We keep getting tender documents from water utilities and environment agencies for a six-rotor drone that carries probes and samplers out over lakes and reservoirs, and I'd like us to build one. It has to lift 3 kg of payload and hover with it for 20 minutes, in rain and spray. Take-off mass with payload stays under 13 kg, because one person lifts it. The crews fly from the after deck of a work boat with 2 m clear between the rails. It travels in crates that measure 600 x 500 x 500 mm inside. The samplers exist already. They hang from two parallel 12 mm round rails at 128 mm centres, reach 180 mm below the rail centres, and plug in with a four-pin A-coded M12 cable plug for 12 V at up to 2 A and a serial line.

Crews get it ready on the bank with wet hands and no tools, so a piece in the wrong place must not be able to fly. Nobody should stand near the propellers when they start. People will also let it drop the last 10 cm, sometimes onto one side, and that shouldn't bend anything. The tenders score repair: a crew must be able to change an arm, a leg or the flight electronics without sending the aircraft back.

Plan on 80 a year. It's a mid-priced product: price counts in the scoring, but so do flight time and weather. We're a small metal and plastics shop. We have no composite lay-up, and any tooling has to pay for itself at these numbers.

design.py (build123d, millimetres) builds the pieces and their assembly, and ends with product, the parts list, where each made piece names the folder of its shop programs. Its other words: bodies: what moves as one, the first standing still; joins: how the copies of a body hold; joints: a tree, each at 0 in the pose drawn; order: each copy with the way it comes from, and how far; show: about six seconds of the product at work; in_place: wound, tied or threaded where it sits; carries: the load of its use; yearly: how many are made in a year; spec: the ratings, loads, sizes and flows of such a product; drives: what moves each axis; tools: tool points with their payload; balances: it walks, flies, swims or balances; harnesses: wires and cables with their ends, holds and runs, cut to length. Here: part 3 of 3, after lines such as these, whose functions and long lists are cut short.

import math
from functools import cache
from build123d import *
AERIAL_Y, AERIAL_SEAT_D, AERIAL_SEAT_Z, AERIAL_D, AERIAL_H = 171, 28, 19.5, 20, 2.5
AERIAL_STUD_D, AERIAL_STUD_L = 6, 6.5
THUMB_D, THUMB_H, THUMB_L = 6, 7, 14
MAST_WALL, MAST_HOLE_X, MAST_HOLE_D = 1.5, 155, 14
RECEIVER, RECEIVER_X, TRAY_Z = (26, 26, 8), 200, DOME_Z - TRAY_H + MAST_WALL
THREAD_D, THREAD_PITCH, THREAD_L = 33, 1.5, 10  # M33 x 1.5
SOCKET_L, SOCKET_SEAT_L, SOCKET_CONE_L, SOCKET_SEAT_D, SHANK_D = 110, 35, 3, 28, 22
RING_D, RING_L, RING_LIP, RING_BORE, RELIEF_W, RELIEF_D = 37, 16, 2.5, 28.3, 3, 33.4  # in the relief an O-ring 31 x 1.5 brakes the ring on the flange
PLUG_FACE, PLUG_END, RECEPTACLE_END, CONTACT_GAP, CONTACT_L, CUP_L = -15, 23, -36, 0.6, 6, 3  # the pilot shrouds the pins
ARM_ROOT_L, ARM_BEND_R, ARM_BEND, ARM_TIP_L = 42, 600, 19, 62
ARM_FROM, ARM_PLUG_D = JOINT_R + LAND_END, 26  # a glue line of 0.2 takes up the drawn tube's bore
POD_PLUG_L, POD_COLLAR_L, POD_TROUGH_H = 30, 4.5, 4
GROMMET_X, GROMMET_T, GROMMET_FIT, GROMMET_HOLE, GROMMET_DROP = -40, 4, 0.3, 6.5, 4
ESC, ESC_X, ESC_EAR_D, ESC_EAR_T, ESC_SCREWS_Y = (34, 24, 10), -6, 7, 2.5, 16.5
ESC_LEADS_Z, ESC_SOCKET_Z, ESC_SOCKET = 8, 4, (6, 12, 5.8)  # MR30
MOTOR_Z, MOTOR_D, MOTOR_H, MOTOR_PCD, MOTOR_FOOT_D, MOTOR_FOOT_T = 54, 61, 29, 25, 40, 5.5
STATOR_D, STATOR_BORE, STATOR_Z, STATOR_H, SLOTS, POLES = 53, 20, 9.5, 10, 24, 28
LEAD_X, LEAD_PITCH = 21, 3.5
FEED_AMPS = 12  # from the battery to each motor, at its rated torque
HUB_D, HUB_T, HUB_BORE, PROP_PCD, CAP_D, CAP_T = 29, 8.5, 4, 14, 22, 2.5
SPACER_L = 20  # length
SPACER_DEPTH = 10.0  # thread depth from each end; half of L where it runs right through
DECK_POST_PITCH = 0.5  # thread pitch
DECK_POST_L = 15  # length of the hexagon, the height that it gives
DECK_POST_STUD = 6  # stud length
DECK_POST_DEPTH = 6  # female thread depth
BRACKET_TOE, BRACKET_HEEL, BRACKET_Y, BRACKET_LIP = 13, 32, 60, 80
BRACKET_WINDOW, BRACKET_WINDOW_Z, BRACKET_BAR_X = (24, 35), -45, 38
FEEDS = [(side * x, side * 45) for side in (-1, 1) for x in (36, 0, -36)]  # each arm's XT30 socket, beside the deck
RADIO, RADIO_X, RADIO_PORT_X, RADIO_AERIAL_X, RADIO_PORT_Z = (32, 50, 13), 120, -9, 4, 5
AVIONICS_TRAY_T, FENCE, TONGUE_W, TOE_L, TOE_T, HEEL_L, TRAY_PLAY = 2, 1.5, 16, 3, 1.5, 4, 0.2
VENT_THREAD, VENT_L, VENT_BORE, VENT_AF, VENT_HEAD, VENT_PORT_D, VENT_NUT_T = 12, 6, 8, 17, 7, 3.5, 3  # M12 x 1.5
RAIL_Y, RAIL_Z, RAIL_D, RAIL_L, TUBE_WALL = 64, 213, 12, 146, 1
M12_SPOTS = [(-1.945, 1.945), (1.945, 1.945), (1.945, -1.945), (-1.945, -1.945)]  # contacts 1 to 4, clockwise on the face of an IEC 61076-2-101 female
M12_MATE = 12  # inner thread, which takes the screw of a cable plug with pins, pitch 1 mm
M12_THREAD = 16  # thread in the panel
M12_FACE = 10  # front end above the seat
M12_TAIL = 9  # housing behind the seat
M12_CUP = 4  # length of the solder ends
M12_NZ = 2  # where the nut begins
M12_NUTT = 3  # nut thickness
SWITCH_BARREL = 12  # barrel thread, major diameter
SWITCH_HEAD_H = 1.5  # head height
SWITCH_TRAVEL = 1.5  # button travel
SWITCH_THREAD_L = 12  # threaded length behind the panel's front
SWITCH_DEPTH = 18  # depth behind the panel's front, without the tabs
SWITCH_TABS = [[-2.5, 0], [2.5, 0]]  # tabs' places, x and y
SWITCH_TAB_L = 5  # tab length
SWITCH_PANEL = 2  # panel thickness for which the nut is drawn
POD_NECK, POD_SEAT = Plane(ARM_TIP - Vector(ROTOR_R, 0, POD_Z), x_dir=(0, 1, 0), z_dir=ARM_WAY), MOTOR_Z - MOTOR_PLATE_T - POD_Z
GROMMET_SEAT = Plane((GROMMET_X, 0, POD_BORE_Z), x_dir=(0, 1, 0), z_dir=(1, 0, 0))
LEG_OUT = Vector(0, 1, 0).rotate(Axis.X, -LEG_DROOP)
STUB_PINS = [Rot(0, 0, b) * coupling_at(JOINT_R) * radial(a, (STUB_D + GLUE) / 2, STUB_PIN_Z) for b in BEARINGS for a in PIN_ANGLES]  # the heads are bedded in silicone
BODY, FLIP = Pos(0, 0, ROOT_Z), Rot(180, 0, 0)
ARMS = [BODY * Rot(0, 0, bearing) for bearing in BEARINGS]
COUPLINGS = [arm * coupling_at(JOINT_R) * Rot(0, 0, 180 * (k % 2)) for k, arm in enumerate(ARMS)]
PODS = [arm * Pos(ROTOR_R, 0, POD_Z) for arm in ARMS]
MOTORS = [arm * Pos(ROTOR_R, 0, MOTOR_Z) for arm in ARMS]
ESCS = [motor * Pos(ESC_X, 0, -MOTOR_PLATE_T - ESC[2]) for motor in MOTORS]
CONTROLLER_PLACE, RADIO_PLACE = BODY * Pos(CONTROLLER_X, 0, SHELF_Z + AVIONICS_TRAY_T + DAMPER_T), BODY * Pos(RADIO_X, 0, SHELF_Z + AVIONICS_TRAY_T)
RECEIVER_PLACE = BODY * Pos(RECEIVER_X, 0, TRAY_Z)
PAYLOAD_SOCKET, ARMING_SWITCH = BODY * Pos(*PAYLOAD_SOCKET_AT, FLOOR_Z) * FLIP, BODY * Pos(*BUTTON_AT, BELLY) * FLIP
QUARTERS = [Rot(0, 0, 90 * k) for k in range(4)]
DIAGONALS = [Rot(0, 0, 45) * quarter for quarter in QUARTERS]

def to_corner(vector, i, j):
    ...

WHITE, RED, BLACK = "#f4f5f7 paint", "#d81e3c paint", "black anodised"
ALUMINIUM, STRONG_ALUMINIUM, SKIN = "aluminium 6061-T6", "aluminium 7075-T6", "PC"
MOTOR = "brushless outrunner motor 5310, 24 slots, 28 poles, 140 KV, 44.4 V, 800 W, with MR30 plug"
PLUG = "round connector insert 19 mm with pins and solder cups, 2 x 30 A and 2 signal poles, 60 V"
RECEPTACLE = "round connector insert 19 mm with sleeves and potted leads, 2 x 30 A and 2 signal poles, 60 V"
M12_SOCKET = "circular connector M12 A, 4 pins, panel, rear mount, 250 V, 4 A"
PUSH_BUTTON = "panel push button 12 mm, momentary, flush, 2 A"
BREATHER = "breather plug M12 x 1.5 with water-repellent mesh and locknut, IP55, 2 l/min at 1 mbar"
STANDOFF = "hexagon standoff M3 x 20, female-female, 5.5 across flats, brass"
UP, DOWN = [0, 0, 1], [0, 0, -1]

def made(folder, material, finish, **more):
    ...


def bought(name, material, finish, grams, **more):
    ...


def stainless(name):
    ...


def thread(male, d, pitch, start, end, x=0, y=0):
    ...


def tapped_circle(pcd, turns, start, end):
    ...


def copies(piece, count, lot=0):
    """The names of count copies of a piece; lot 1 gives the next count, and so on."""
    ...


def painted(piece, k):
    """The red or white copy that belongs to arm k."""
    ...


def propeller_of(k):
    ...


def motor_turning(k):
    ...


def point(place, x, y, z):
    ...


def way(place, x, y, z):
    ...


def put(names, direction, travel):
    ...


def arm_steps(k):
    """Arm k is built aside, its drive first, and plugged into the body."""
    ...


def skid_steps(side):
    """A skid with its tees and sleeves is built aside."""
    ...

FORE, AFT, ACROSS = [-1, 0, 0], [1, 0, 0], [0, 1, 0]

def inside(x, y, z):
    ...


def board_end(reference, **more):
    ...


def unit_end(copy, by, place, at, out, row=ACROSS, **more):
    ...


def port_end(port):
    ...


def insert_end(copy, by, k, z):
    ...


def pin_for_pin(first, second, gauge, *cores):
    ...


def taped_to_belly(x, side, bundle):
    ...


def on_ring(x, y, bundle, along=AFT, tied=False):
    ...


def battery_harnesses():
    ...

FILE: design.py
def arm_harnesses(k):
    """Board to coupling, coupling to speed controller, and speed controller to motor."""
    n, (x, y) = k + 1, FEEDS[k]
    i, j = math.copysign(1, x) if x else 0, math.copysign(1, y)
    rise = [inside(i * 48, j * 50, -10), inside(i * 72, j * 47, -2)] if i else [inside(0, j * 55, -8), inside(0, j * 72, 5)]
    through_tube = [point(ARMS[k] * Pos(ARM_FROM + ARM_ROOT_L, 0, ARM_BEND_R) * Rot(0, -angle, 0), 0, 0, -ARM_BEND_R) for angle in (3, 8, 13, 18)]
    through_neck = [point(PODS[k] * POD_NECK.location, 0, 0, -POD_PLUG_L), point(PODS[k] * GROMMET_SEAT.location, 0, -GROMMET_DROP, GROMMET_T / 2)]

    def wires(first, second):
        cores = [("+44V", "AWG16 red", FEED_AMPS), ("GND", "AWG16 black", FEED_AMPS), (f"PWM{n}", "AWG26 white", 0.01), ("GND", "AWG26 black", 0.01)]
        return [[net, start, f"{second}.{pin}", f"{wire} silicone", amps] for pin, (start, (net, wire, amps)) in enumerate(zip(first, cores), 1)]

    # A feed is finished and tested on the bench; its two plugs pass through the socket one after the other
    return [{"name": f"Feed {n}", "after": "Deck post-1", "wires": wires(["power.2", "power.1", "signal.1", "signal.2"], "coupling"),
             "ends": {"power": board_end(f"J1{n}", keyed="label"), "signal": board_end(f"J2{n}", keyed="label"),
                      "coupling": insert_end("Receptacle contacts", "lead", k, RECEPTACLE_END - CUP_L)},
             "holds": {"fork": {"tie": f"Wall bracket-{1 if j > 0 else 2}", "at": inside(i * BRACKET_BAR_X, j * (BRACKET_Y - 4.8), -32), "along": UP}},
             "runs": [["power", 29, "fork"], ["signal", 43, "fork"], {"via": ["fork", 160, *rise, point(COUPLINGS[k], 0, 0, -SOCKET_L), "coupling"], "cover": "braid"}]},
            # The controller's own leads. Their slack in the tube lets the plug insert be soldered outside the spigot, and the drive be lifted out
            {"name": f"Arm loom {n}", "after": f"Plug insert-{n}", "wires": wires([f"coupling.{pin}" for pin in range(1, 5)], "controller"),
             "ends": {"coupling": insert_end("Plug contacts", "solder", k, PLUG_END + CUP_L),
                      "controller": unit_end(f"Speed controller-{n}", "lead", ESCS[k], (-ESC[0] / 2, 0, ESC_LEADS_Z), [-1, 0, 0], pitch=3)},
             "runs": [{"via": ["coupling", 352, *through_tube, *through_neck, "controller"], "cover": "braid"}]},
            # The plug is packed with silicone grease
            {"name": f"Phases {n}", "after": f"Speed controller-{n}", "wires": pin_for_pin("motor", "controller", 18, ("U", "blue", 12), ("V", "yellow", 12), ("W", "orange", 12)),
             "ends": {"motor": unit_end(f"Motor base-{n}", "lead", MOTORS[k], (LEAD_X, 0, MOTOR_FOOT_T / 2), [1, 0, 0], pitch=LEAD_PITCH),
                      "controller": unit_end(f"Speed controller-{n}", "MR30", ESCS[k], (ESC[0] / 2, 0, ESC_SOCKET_Z), [1, 0, 0])},
             "runs": [["motor", 23, "controller"]]}]


def controller_harnesses():
    def power(rail):
        return [(rail, "red", 0.75)] * 2 + [("CURRENT", "yellow", 0.01), ("VOLTAGE", "blue", 0.01)] + [("GND", "black", 0.75)] * 2

    def serial(amps, third, fourth):
        return [("+5V", "red", amps), ("TX>RX", "yellow", 0.01), ("RX>TX", "green", 0.01), (third, "blue", 0.01), (fourth, "white", 0.01), ("GND", "black", amps)]

    def along_ring(side):
        return {"fore": on_ring(-76, side * 64, 3), "middle": on_ring(0, side * 62, 3, tied=True), "aft": on_ring(70, side * 60, 3)}

    signals = [(f"PWM{n}", "white", 0.01) for n in range(1, 7)] + [("TX", "yellow", 0.01), ("RX", "green", 0.01), ("ARM", "blue", 0.01), ("GND", "black", 0.1)]
    return [{"name": "Controller power", "after": "Inlet screw-1", "holds": {"tape": taped_to_belly(-95, -1, 4), "fork": {"at": inside(-112, -32, 0), "along": UP}},
             "ends": {"board a": board_end("J2", keyed="label"), "board b": board_end("J3", keyed="label"), "a": port_end("power a"), "b": port_end("power b")},
             "wires": pin_for_pin("board a", "a", 28, *power("+5V_A")) + pin_for_pin("board b", "b", 28, *power("+5V_B")),
             "runs": [["board a", 45, "tape"], ["board b", 45, "tape"], {"via": ["tape", 112, "fork"], "cover": "braid"},
                      {"via": ["fork", 41, inside(-117, -30, 20), "a"], "cover": "braid"}, {"via": ["fork", 46, inside(-117, -27, 20), "b"], "cover": "braid"}]},
            {"name": "Controller signals", "after": "Inlet screw-1", "holds": {"tape": taped_to_belly(-95, 1, 3.6)},
             "ends": {"board": board_end("J4"), "io": port_end("io")}, "wires": pin_for_pin("board", "io", 28, *signals),
             "runs": [["board", 45, "tape"], {"via": ["tape", 148, inside(-112, 32, 0), "io"], "cover": "braid"}]},
            {"name": "GNSS", "after": "Inlet screw-1", "holds": {**along_ring(-1), "tail": on_ring(118, -44, 3, [1, 0.5, 0])},
             "wires": pin_for_pin("port", "receiver", 28, *serial(0.06, "SCL", "SDA")),
             "ends": {"port": port_end("gnss"), "receiver": unit_end("Satellite receiver-1", "lead", RECEIVER_PLACE, (-RECEIVER[0] / 2, 0, RECEIVER[2] / 2), FORE, pitch=1.25)},
             "runs": [["port", 80, "fore", 78, "middle", 72, "aft", 52, "tail", 138, inside(150, -12, 24), inside(MAST_HOLE_X, 0, 50), inside(165, 0, 80), "receiver"]]},
            {"name": "Radio", "after": "Inlet screw-1", "holds": along_ring(1), "wires": pin_for_pin("port", "radio", 28, *serial(0.4, "CTS>RTS", "RTS>CTS")),
             "ends": {"port": port_end("radio"), "radio": unit_end("Radio-1", "JST GH 6", RADIO_PLACE, (RADIO_PORT_X, RADIO[1] / 2, RADIO_PORT_Z), ACROSS, AFT)},
             "runs": [["port", 80, "fore", 78, "middle", 72, "aft", 60, "radio"]]},
            *[{"name": f"Aerial {n}", "after": "Inlet screw-1", "holds": {"tape": on_ring(52, side * 71, 1.2, [1, -0.4 * side, 0])},
               "ends": {"aerial": unit_end(f"Aerial-{n}", "lead", BODY, (0, side * (AERIAL_Y - AERIAL_STUD_D / 2), 15), [0, -side, 0], AFT),
                        "radio": unit_end("Radio-1", "U.FL", RADIO_PLACE, (RADIO_AERIAL_X, side * (RADIO[1] / 2 + 1.2), RADIO_PORT_Z), [0, side, 0], AFT, exit=UP)},
               "cables": [{"kind": "coax", "d": 1.13, "from": "aerial", "to": "radio"}],
               "runs": [["aerial", 122, inside(3, side * 150, 14), inside(6, side * 115, 14), "tape", 102, inside(110, side * 45, 28), "radio"]]} for n, side in ((1, -1), (2, 1))]]


def belly_harnesses():
    cups, tabs = -M12_TAIL - M12_CUP, -SWITCH_DEPTH - SWITCH_TAB_L
    socket = unit_end("Payload socket contacts-1", "solder", PAYLOAD_SOCKET, (0, 0, cups), DOWN, pins={str(n): point(PAYLOAD_SOCKET, *spot, cups) for n, spot in enumerate(M12_SPOTS, 1)})
    switch = unit_end("Arming switch-1", "solder", ARMING_SWITCH, (0, 0, tabs), DOWN, pins={str(n): point(ARMING_SWITCH, *tab, tabs) for n, tab in enumerate(SWITCH_TABS, 1)})
    return [{"name": "Payload", "after": "Deck post-1", "ends": {"board": board_end("J5"), "socket": socket}, "runs": [["board", 52, inside(80, -19, -72), "socket"]],
             "wires": pin_for_pin("board", "socket", 22, ("+12V_OUT", "brown", 2), ("TX", "white", 0.01), ("GND", "blue", 2), ("RX", "black", 0.01))},
            {"name": "Arming", "after": "Deck post-1", "ends": {"board": board_end("J6"), "switch": switch}, "runs": [["board", 52, inside(82, 20, -68), "switch"]],
             "wires": pin_for_pin("board", "switch", 28, ("ARM", "blue", 0.01), ("GND", "black", 0.01))}]


product = {
    "name": "Hexacopter for water monitoring",
    "yearly": 80,
    "pieces": {
        "Lower shell": made("lower_shell", SKIN, WHITE),
        "Upper shell": made("upper_shell", SKIN, WHITE),
        "Nose backer": made("nose_backer", "PA12", "white plastic"),
        "Tail backer": made("tail_backer", "PA12", "white plastic"),
        "Wing backer": made("wing_backer", "PA12", "white plastic"),
        "Flank backer": made("flank_backer", "PA12", "white plastic"),
        "Hatch": made("hatch", SKIN, WHITE),
        "Hatch seat": made("hatch_seat", "PA12", "dark grey plastic"),
        "Hatch nut": made("hatch_nut", "stainless steel 303", "stainless steel"),
        "Tail mast": made("tail_mast", "PA12", WHITE),
        "Tail cap": made("tail_cap", "PA12", WHITE),
        "Upper ring": made("upper_ring", ALUMINIUM, BLACK),
        "Lower ring": made("lower_ring", ALUMINIUM, BLACK),
        "Wall bracket": made("wall_bracket", "aluminium 5052-H32", "aluminium"),
        "Floor plate": made("floor_plate", ALUMINIUM, BLACK),
        "Power board": made("power_board", "FR4", "green plastic"),
        "Battery deck": made("battery_deck", "phenolic laminate", "black plastic"),
        "End wall": made("end_wall", "PA12", "black plastic"),
        "Controller tray": made("controller_tray", "PA12", "black plastic"),
        "Radio tray": made("radio_tray", "PA12", "black plastic"),
        "Battery pad": made("battery_pad", "foam", "black foam"),
        "Damping pad": made("damping_pad", "foam", "black foam"),
        "Arm socket": made("arm_socket", ALUMINIUM, BLACK, threads=[thread(True, THREAD_D, THREAD_PITCH, 0, -THREAD_L)]),
        "Arm spigot": made("arm_spigot", ALUMINIUM, "aluminium"),
        "Lock ring": made("lock_ring", ALUMINIUM, BLACK, threads=[thread(False, THREAD_D, THREAD_PITCH, RING_LIP - RING_L, -RELIEF_W)]),
        "Red arm": made("arm_tube", ALUMINIUM, RED),
        "White arm": made("arm_tube", ALUMINIUM, WHITE),
        "Red pod": made("motor_pod", "PBT-GF30", RED),
        "White pod": made("motor_pod", "PBT-GF30", WHITE),
        "Neck grommet": made("neck_grommet", "rubber EPDM", "black rubber"),
        "Motor plate": made("motor_plate", STRONG_ALUMINIUM, BLACK),
        "Propeller cap": made("propeller_cap", ALUMINIUM, BLACK),
        "Belly plate": made("belly_plate", ALUMINIUM, BLACK),
        "Leg yoke": made("leg_yoke", STRONG_ALUMINIUM, BLACK),
        "Payload rail": made("payload_rail", ALUMINIUM, BLACK),
        "Rail hook": made("rail_hook", "PA12", "black plastic"),
        "Leg": made("leg", STRONG_ALUMINIUM, BLACK),
        "Skid tee": made("skid_tee", ALUMINIUM, "aluminium"),
        "Skid": made("skid", STRONG_ALUMINIUM, BLACK),
        "Red sleeve": made("skid_sleeve", "foam", "#b8485c plastic"),
        "Grey sleeve": made("skid_sleeve", "foam", "#45464c plastic"),

        "Motor base": bought(MOTOR, "aluminium 7075", BLACK, 27, threads=tapped_circle(MOTOR_PCD, DIAGONALS, 0, MOTOR_FOOT_T)),
        "Motor stator": bought(MOTOR, "electrical steel", "steel", 92),
        "Motor winding": bought(MOTOR, "copper", "#43301f paint", 42),
        "Bearing outer ring": bought(MOTOR, "bearing steel", "steel", 2.7),
        "Bearing inner ring": bought(MOTOR, "bearing steel", "steel", 1.2),
        "Motor bell": bought(MOTOR, "aluminium and steel", BLACK, 45, threads=tapped_circle(PROP_PCD, QUARTERS, MOTOR_H, MOTOR_H - 7)),
        "Motor magnets": bought(MOTOR, "neodymium", "nickel", 24),
        "Motor shaft": bought(MOTOR, "stainless steel 420", "steel", 7),
        "Motor circlip": bought(MOTOR, "spring steel", "blackened steel", 0.3),
        "Clockwise propeller": bought("carbon propeller 20.2 x 6.6 inch, clockwise", "carbon fibre", "#4b4f5c plastic", 48),
        "Anticlockwise propeller": bought("carbon propeller 20.2 x 6.6 inch, anticlockwise", "carbon fibre", "#4b4f5c plastic", 48),
        "Speed controller": bought("brushless speed controller 30 A, 6 to 12 cells, 50.4 V, potted, IP67, with supply and signal leads and MR30 socket", "aluminium", "#2a4a8a paint", 24),
        "Plug insert": bought(PLUG, "PA6", "black plastic", 7),
        "Plug contacts": bought(PLUG, "brass, gold plated", "gold", 8),
        "Receptacle insert": bought(RECEPTACLE, "PA6", "black plastic", 3),
        "Receptacle contacts": bought(RECEPTACLE, "brass, gold plated", "gold", 4),
        "Battery": bought("lithium polymer battery 12S, 44.4 V, 12 Ah, 15 C, with protection board, thermistor and anti-spark AS150 lead", "lithium polymer", "#30343c plastic", 3000),
        "Battery strap": bought("hook-and-loop strap 20 x 450", "fabric", "#c03030 plastic", 8),
        "Battery inlet": bought("AS150 two-pole panel plug, 90 A, 150 A peak, 500 V", "PA6", "yellow plastic", 22),
        "Flight controller": bought("cased flight controller, two 5 V inputs, 2.5 W, with gyroscopes, accelerometers and barometer", "ABS", "#e07020 plastic", 58),
        "Radio": bought("command and data radio 2.4 GHz, two aerial ports, 5 V, 2 W", "aluminium", "aluminium", 32),
        "Satellite receiver": bought("GNSS receiver with patch aerial and compass, 5 V, 0.3 W", "FR4", "#b8a078 plastic", 16),
        "Aerial": bought("self-adhesive puck aerial 2.4 GHz, 20 mm, with coax lead", "ASA", "#f4f5f7 plastic", 3),
        "Payload socket": bought(M12_SOCKET, "brass, nickel plated", "nickel", 17.1, threads=[thread(True, M12_THREAD, 1.5, 0, M12_FACE), thread(False, M12_MATE, 1, 1, M12_FACE)]),
        "Payload socket insert": bought(M12_SOCKET, "pa66", "black plastic", 2),
        "Payload socket contacts": bought(M12_SOCKET, "brass, gold plated", "gold", 0.77),
        "Payload socket nut": bought(M12_SOCKET, "brass, nickel plated", "nickel", 2.8, threads=[thread(False, M12_THREAD, 1.5, M12_NZ, M12_NZ + M12_NUTT)]),
        "Arming switch": bought(PUSH_BUTTON, "stainless steel 304", "stainless steel", 5, threads=[thread(True, SWITCH_BARREL, 0.75, 0, -SWITCH_THREAD_L)]),
        "Arming button": bought(PUSH_BUTTON, "stainless steel 304", "stainless steel", 0.8),
        "Arming switch nut": bought(PUSH_BUTTON, "nickel brass", "nickel", 1.1, threads=[thread(False, SWITCH_BARREL, 0.75, -SWITCH_PANEL, -SWITCH_PANEL - 3)]),
        "Breather": bought(BREATHER, "PA6", "black plastic", 1.8, threads=[thread(True, VENT_THREAD, 1.5, 0, VENT_L)]),

        "Breather nut": bought(BREATHER, "PA6", "black plastic", 0.5, threads=[thread(False, VENT_THREAD, 1.5, 0, VENT_NUT_T)]),
        "Hatch gasket": bought("self-adhesive EPDM foam tape 6 x 3, soft, 5 kPa", "foam", "grey foam", 2),
        "Thumb screw": bought("knurled thumb screw M3 x 14, slim head 6 x 7", "stainless steel 304", "blackened steel", 2.3, threads=[thread(True, 3, 0.5, 0, -THUMB_L)]),
        "Ring spacer": bought(STANDOFF, "brass", "brass", 3.52, threads=[thread(False, 3, 0.5, end, SPACER_DEPTH) for end in (0, SPACER_L)]),
        "Board post": bought(STANDOFF, "brass", "brass", 3.52, threads=[thread(False, 3, 0.5, end, SPACER_DEPTH) for end in (0, SPACER_L)]),
        "Deck post": bought("male-female hexagon standoff M3 x 15 + 6, 5.5 across flats, brass", "brass", "brass", 3.34,
                            threads=[thread(True, 3, 0.5, -1.5 * DECK_POST_PITCH, -DECK_POST_STUD), thread(False, 3, 0.5, DECK_POST_L, DECK_POST_L - DECK_POST_DEPTH)]),
        "O-ring": {"bought": "ORING 21.5x1.5", "material": "rubber NBR"},
        "Friction O-ring": {"bought": "ORING 31x1.5", "material": "rubber NBR"},
        "Key pin": stainless("ISO2338 4x6"),
        "Heat-set insert": {"bought": "INSERT M3x4"},
        "Clinch nut": stainless("CLINCH M3"),
        "Belly nut": stainless("CLINCH M4"),
        "Floor stud": stainless("STUD M3x12"),
        "Belly washer": bought("large washer ISO7093 M4, 12 x 1, stainless steel", "stainless steel 304", "stainless steel", 0.8),
        "Compression limiter": bought("headed compression limiter M3, 5 x 3, head 7 x 1, aluminium", "aluminium 2024", "aluminium", 0.2),
        "Neck insert": {"bought": "INSERT M3x4"},
        "Neck screw": stainless("ISO7380 M3x6"),
        "End wall screw": stainless("TAPPING 2.9x9.5"),
        "Tray screw": stainless("ISO7380 M3x6"),
        "Controller screw": stainless("ISO7380 M3x6"),
        "Ring screw": stainless("ISO7380 M3x6"),
        "Bracket screw": stainless("ISO7380 M3x10"),
        "Deck screw": stainless("ISO10642 M3x8"),
        "Inlet screw": stainless("ISO7380 M3x8"),
        "Stub screw": stainless("ISO7380 M2.5x8"),
        "Tail screw": stainless("ISO7380 M3x6"),
        "Arm screw": stainless("ISO7380 M2.5x6"),
        "Propeller screw": stainless("ISO7380 M3x16"),
        "Pod screw": stainless("ISO4762 M3x8"),
        "Belly screw": stainless("ISO4762 M4x16"),
        "Pinch screw": stainless("ISO4762 M3x12"),
        "Motor screw": stainless("ISO10642 M3x10"),
        "Yoke screw": stainless("ISO10642 M4x12"),
        "Skid screw": stainless("ISO4026 M3x3"),
    },
    "bodies": {"airframe": ["Lower shell-1"], "arming button": ["Arming button-1"],
               **{f"propeller {k + 1}": [*motor_turning(k), propeller_of(k), f"Propeller cap-{k + 1}", *copies("Propeller screw", 4, k)] for k in range(6)}},
    # The screws in metal threads go in with thread locker (beside polycarbonate, with neutral silicone), for which there is no join
    "joins": [
        ["Upper shell-1", "Lower shell-1", "glue"], ["Floor plate-1", "Lower shell-1", "glue"],
        *[[inner, shell, "glue"] for shell in ("Upper shell-1", "Lower shell-1")
          for inner in ("Nose backer-1", "Tail backer-1", *copies("Wing backer", 2), *copies("Flank backer", 2), *copies("Arm socket", 6))],  # tough polyurethane
        *[[name, "Lower shell-1", "glue"] for name in copies("Belly washer", 4)],
        *[[socket, ring, "glue"] for socket in copies("Arm socket", 6) for ring in ("Upper ring-1", "Lower ring-1")],  # epoxy on the flats takes the shear
        *[[name, "Upper shell-1", "glue"] for name in ("Tail mast-1", *copies("Hatch nut", 4))],
        *[[name, "Hatch-1", "glue"] for name in copies("Hatch seat", 4)],
        # The next three lines are self-adhesive or on double-sided tape, and peel off to be changed
        *[[name, "Upper shell-1", "glue"] for name in ("Hatch gasket-1", *copies("Aerial", 2))],
        ["Damping pad-1", "Controller tray-1", "glue"], ["Flight controller-1", "Damping pad-1", "glue"], ["Radio-1", "Radio tray-1", "glue"],
        ["Satellite receiver-1", "Tail mast-1", "glue"], ["Battery pad-1", "Battery deck-1", "glue"],
        ["Payload socket insert-1", "Payload socket-1", "glue"],  # the socket is bought with its insert potted in
        # Bedded in silicone, which seals them; the radial screws hold them
        *[[f"{insert} insert-{k + 1}", f"Arm {seat}-{k + 1}", "glue"] for k in range(6) for insert, seat in (("Plug", "spigot"), ("Receptacle", "socket"))],
        *[[strap, held, "tie"] for strap in copies("Battery strap", 2) for held in ("Battery-1", "Battery deck-1")],  # hook and loop
        # The sheet flows into the undercut of each clinched nut and stud
        *[[name, "Upper ring-1", "press"] for name in copies("Clinch nut", 4)],
        *[[name, f"Wall bracket-{side + 1}", "press"] for side in range(2) for name in copies("Belly nut", 2, side)],
        *[[name, "Floor plate-1", "press"] for name in copies("Floor stud", 4)],
        *[[name, "Tail cap-1", "press"] for name in copies("Heat-set insert", 2)],  # knurled, and melted in
        *[[name, painted("pod", k), "press"] for k in range(6) for name in copies("Neck insert", 2, k)],  # likewise
        *[[f"Key pin-{k + 1}", f"Arm spigot-{k + 1}", "press"] for k in range(6)],
        *[[plug, painted("arm", k), "glue"] for k in range(6) for plug in (f"Arm spigot-{k + 1}", painted("pod", k))],
        *[[name, painted("pod", k), "glue"] for k in range(6) for name in (f"Neck grommet-{k + 1}", *copies("Compression limiter", 4, k))],
        *[[rail, yoke, "glue"] for rail in copies("Payload rail", 2) for yoke in copies("Leg yoke", 2)],
        *[[f"Rail hook-{n + 1}", f"Payload rail-{n // 2 + 1}", "glue"] for n in range(4)],
        *[[f"Leg yoke-{n % 2 + 1}", f"Leg-{n + 1}", "clamp"] for n in range(4)],
        *[[f"Leg-{n + 1}", f"Skid tee-{n + 1}", "glue"] for n in range(4)],
        *[[f"{colour} sleeve-{n}", f"Skid-{n}", "glue"] for colour in ("Red", "Grey") for n in (1, 2)],
    ],
    # Lock rings and thumb screws are undone by hand, to take off arms and hatch; they count as fastenings, not as joints
    "joints": [*[{"name": f"rotor {k + 1}", "type": "hinge", "on": "airframe", "moves": f"propeller {k + 1}", "at": point(MOTORS[k], 0, 0, STATOR_Z), "axis": UP} for k in range(6)],
               {"name": "arming", "type": "slide", "on": "airframe", "moves": "arming button", "at": point(ARMING_SWITCH, 0, 0, SWITCH_HEAD_H), "axis": UP, "range": [0, SWITCH_TRAVEL]}],
    # Direct drive at 0.068 N m an ampere: 0.8 N m at 12 A in the phases, 1.4 N m at 21 A; 5400 rpm
    "drives": [{"joint": f"rotor {n}", "by": [f"Motor stator-{n}", f"Motor magnets-{n}"], "rated": 0.8, "peak": 1.4, "speed": 32400} for n in range(1, 7)],
    "tools": [{"on": "Payload rail-1", "at": [0, 0, RAIL_Z], "payload_kg": 3}],  # the payload hangs from both rails, midway between them
    "balances": True,  # it flies
    "carries": [{"on": copies("Payload rail", 2), "newtons": 30}],
    # 44.4 V from the battery, 28 A in a hover, 72 A with all drives at their rating, 126 A at their peak: AS150 inlet, main lead, shunts on the power board,
    #     then an XT30, a feed and an arm loom to each speed controller (30 A) and three phases to its motor; the motors need no sensors or brakes
    # The motors' lines have no fuse, which could stop a rotor in the air: the battery's protection board opens on a short circuit
    # 5 V A and 5 V B, 1.5 A each, from fused converters on the power board: flight controller, and through it the GNSS receiver and the radio
    # 12 V, 2 A, from a third, with a 2.5 A fuse in its output: payload socket, with a serial line to the flight controller
    # The arming button only permits a start, with the rotors at rest. They are started and stopped by radio, from outside their sweep; pulling the AS150 cuts everything
    "harnesses": [*battery_harnesses(), *[harness for k in range(6) for harness in arm_harnesses(k)], *controller_harnesses(), *belly_harnesses()],
    "order": [
        {"put": ["Lower shell-1"]}, put(["Nose backer-1", "Tail backer-1", *copies("Wing backer", 2), *copies("Flank backer", 2), *copies("Belly washer", 4)], UP, 120),
        put("Breather-1", DOWN, 20), put("Breather nut-1", UP, 120),
        put(["Payload socket-1", "Payload socket insert-1", "Payload socket contacts-1"], UP, 120), put("Payload socket nut-1", DOWN, 20),
        put(["Arming switch-1", "Arming button-1"], DOWN, 30), put("Arming switch nut-1", UP, 120),
        *[{"group": f"bracket {side + 1}", "steps": [{"put": [f"Wall bracket-{side + 1}"]}, put(copies("Belly nut", 2, side), UP, 10)]} for side in range(2)],
        {"group": "floor", "steps": [{"put": ["Floor plate-1"]}, put(copies("Floor stud", 4), DOWN, 15)]},
        {"group": "frame", "steps": [
            {"put": ["Upper ring-1"]}, put(copies("Clinch nut", 4), DOWN, 10), put(copies("Arm socket", 6) + copies("Ring spacer", 8), DOWN, 30),
            put(copies("Ring screw", 20), UP, 12), put("Lower ring-1", DOWN, 20), put(copies("Ring screw", 36)[20:], DOWN, 12),
            put("@bracket 1", DOWN, 20), put("@bracket 2", DOWN, 20), put(copies("Bracket screw", 4), DOWN, 15),
            put("@floor", DOWN, 20), put(copies("Board post", 4), UP, 120)]},
        put("@frame", UP, 120),
        {"group": "roof", "steps": [
            {"put": ["Upper shell-1"]}, put(copies("Hatch nut", 4), DOWN, 60), put(["Tail mast-1", *copies("Aerial", 2)], UP, 40),
            put("Satellite receiver-1", UP, 20)]},
        put("@roof", UP, 40),
        *[put([f"Receptacle insert-{k + 1}", f"Receptacle contacts-{k + 1}"], way(ARMS[k], 1, 0, 0), 50) for k in range(6)],
        *[put(name, way(place, *UP), 12) for name, place in zip(copies("Stub screw", 24), STUB_PINS)],
        skid_steps(0), skid_steps(1),
        {"group": "undercarriage", "steps": [
            {"put": ["Belly plate-1"]}, put(copies("Leg yoke", 2), DOWN, 10), put(copies("Yoke screw", 4), UP, 15), put(copies("Payload rail", 2), [1, 0, 0], 150),
            put(["Rail hook-1", "Rail hook-3"], [-1, 0, 0], 15), put(["Rail hook-2", "Rail hook-4"], [1, 0, 0], 15),
            put("@skid 1", list(to_corner(LEG_OUT, 1, -1)), 30), put("@skid 2", list(LEG_OUT), 30),
            put(["Pinch screw-1", "Pinch screw-3"], [-1, 0, 0], 20), put(["Pinch screw-2", "Pinch screw-4"], [1, 0, 0], 20)]},
        put("@undercarriage", DOWN, 30), put(copies("Belly screw", 4), DOWN, 20),
        {"group": "controller", "steps": [{"put": ["Controller tray-1"]}, put("Damping pad-1", UP, 10), put("Flight controller-1", UP, 10)]},
        {"group": "radio", "steps": [{"put": ["Radio tray-1"]}, put("Radio-1", UP, 10)]},
        {"put": ["@controller"], "path": [[TOE_L + 0.5, 0, 0], [0, 0, 5], [130, 0, 0], [0, 0, 90]]},
        {"put": ["@radio"], "path": [[-TOE_L - 0.5, 0, 0], [0, 0, 5], [-90, 0, 0], [0, 0, 90]]},  # its leads reach it under the hatch opening
        put(copies("Tray screw", 2), UP, 90),
        put(["Power board-1", "Battery inlet-1"], UP, 190), put(copies("Deck post", 4), UP, 190),
        put(copies("Inlet screw", 2), UP, 90),
        {"group": "tail cap", "steps": [{"put": ["Tail cap-1"]}, put(copies("Heat-set insert", 2), DOWN, 10)]},
        put("@tail cap", UP, 20), put(copies("Tail screw", 2), DOWN, 12),
        {"group": "deck", "steps": [{"put": ["Battery deck-1"]}, put(copies("End wall", 2), UP, 10), put(copies("End wall screw", 4), DOWN, 15)]},
        put("@deck", UP, 160), put(copies("Deck screw", 4), UP, 160), put("Battery pad-1", UP, 160),
        *[step for k in range(6) for step in arm_steps(k)],
        put("Battery-1", UP, 150), {"put": copies("Battery strap", 2), "in_place": "threaded"},  # the straps stay under the deck, and close over the battery
        {"group": "hatch", "steps": [{"put": ["Hatch-1"]}, put(copies("Hatch seat", 4), UP, 20)]},
        put("Hatch gasket-1", UP, 60), put("@hatch", UP, 60), put(copies("Thumb screw", 4), UP, 25),
        put([propeller_of(k) for k in range(6)], UP, 30), put(copies("Propeller cap", 6), UP, 15), put(copies("Propeller screw", 24), UP, 25),
    ],
    "show": [{"move": {"arming": SWITCH_TRAVEL}, "seconds": 0.2}, {"move": {"arming": 0}, "seconds": 0.1},
             *[{"move": {f"rotor {n}": 360 * (-1) ** n for n in (pair, pair + 3)}, "seconds": 0.7} for pair in (1, 2, 3)],
             {"move": {f"rotor {n}": 3600 * (-1) ** n for n in range(1, 7)}, "seconds": 4, "steady": True}],
    "spec": {"grams": 8000, "volts": 44.4, "watts": 1250, "run_hours": 20 / 60,
             "loads": [{"on": f"Motor plate-{k + 1}", "newtons": 42, "way": UP, "at": point(MOTORS[k], 0, 0, 0)} for k in range(3)]},
}
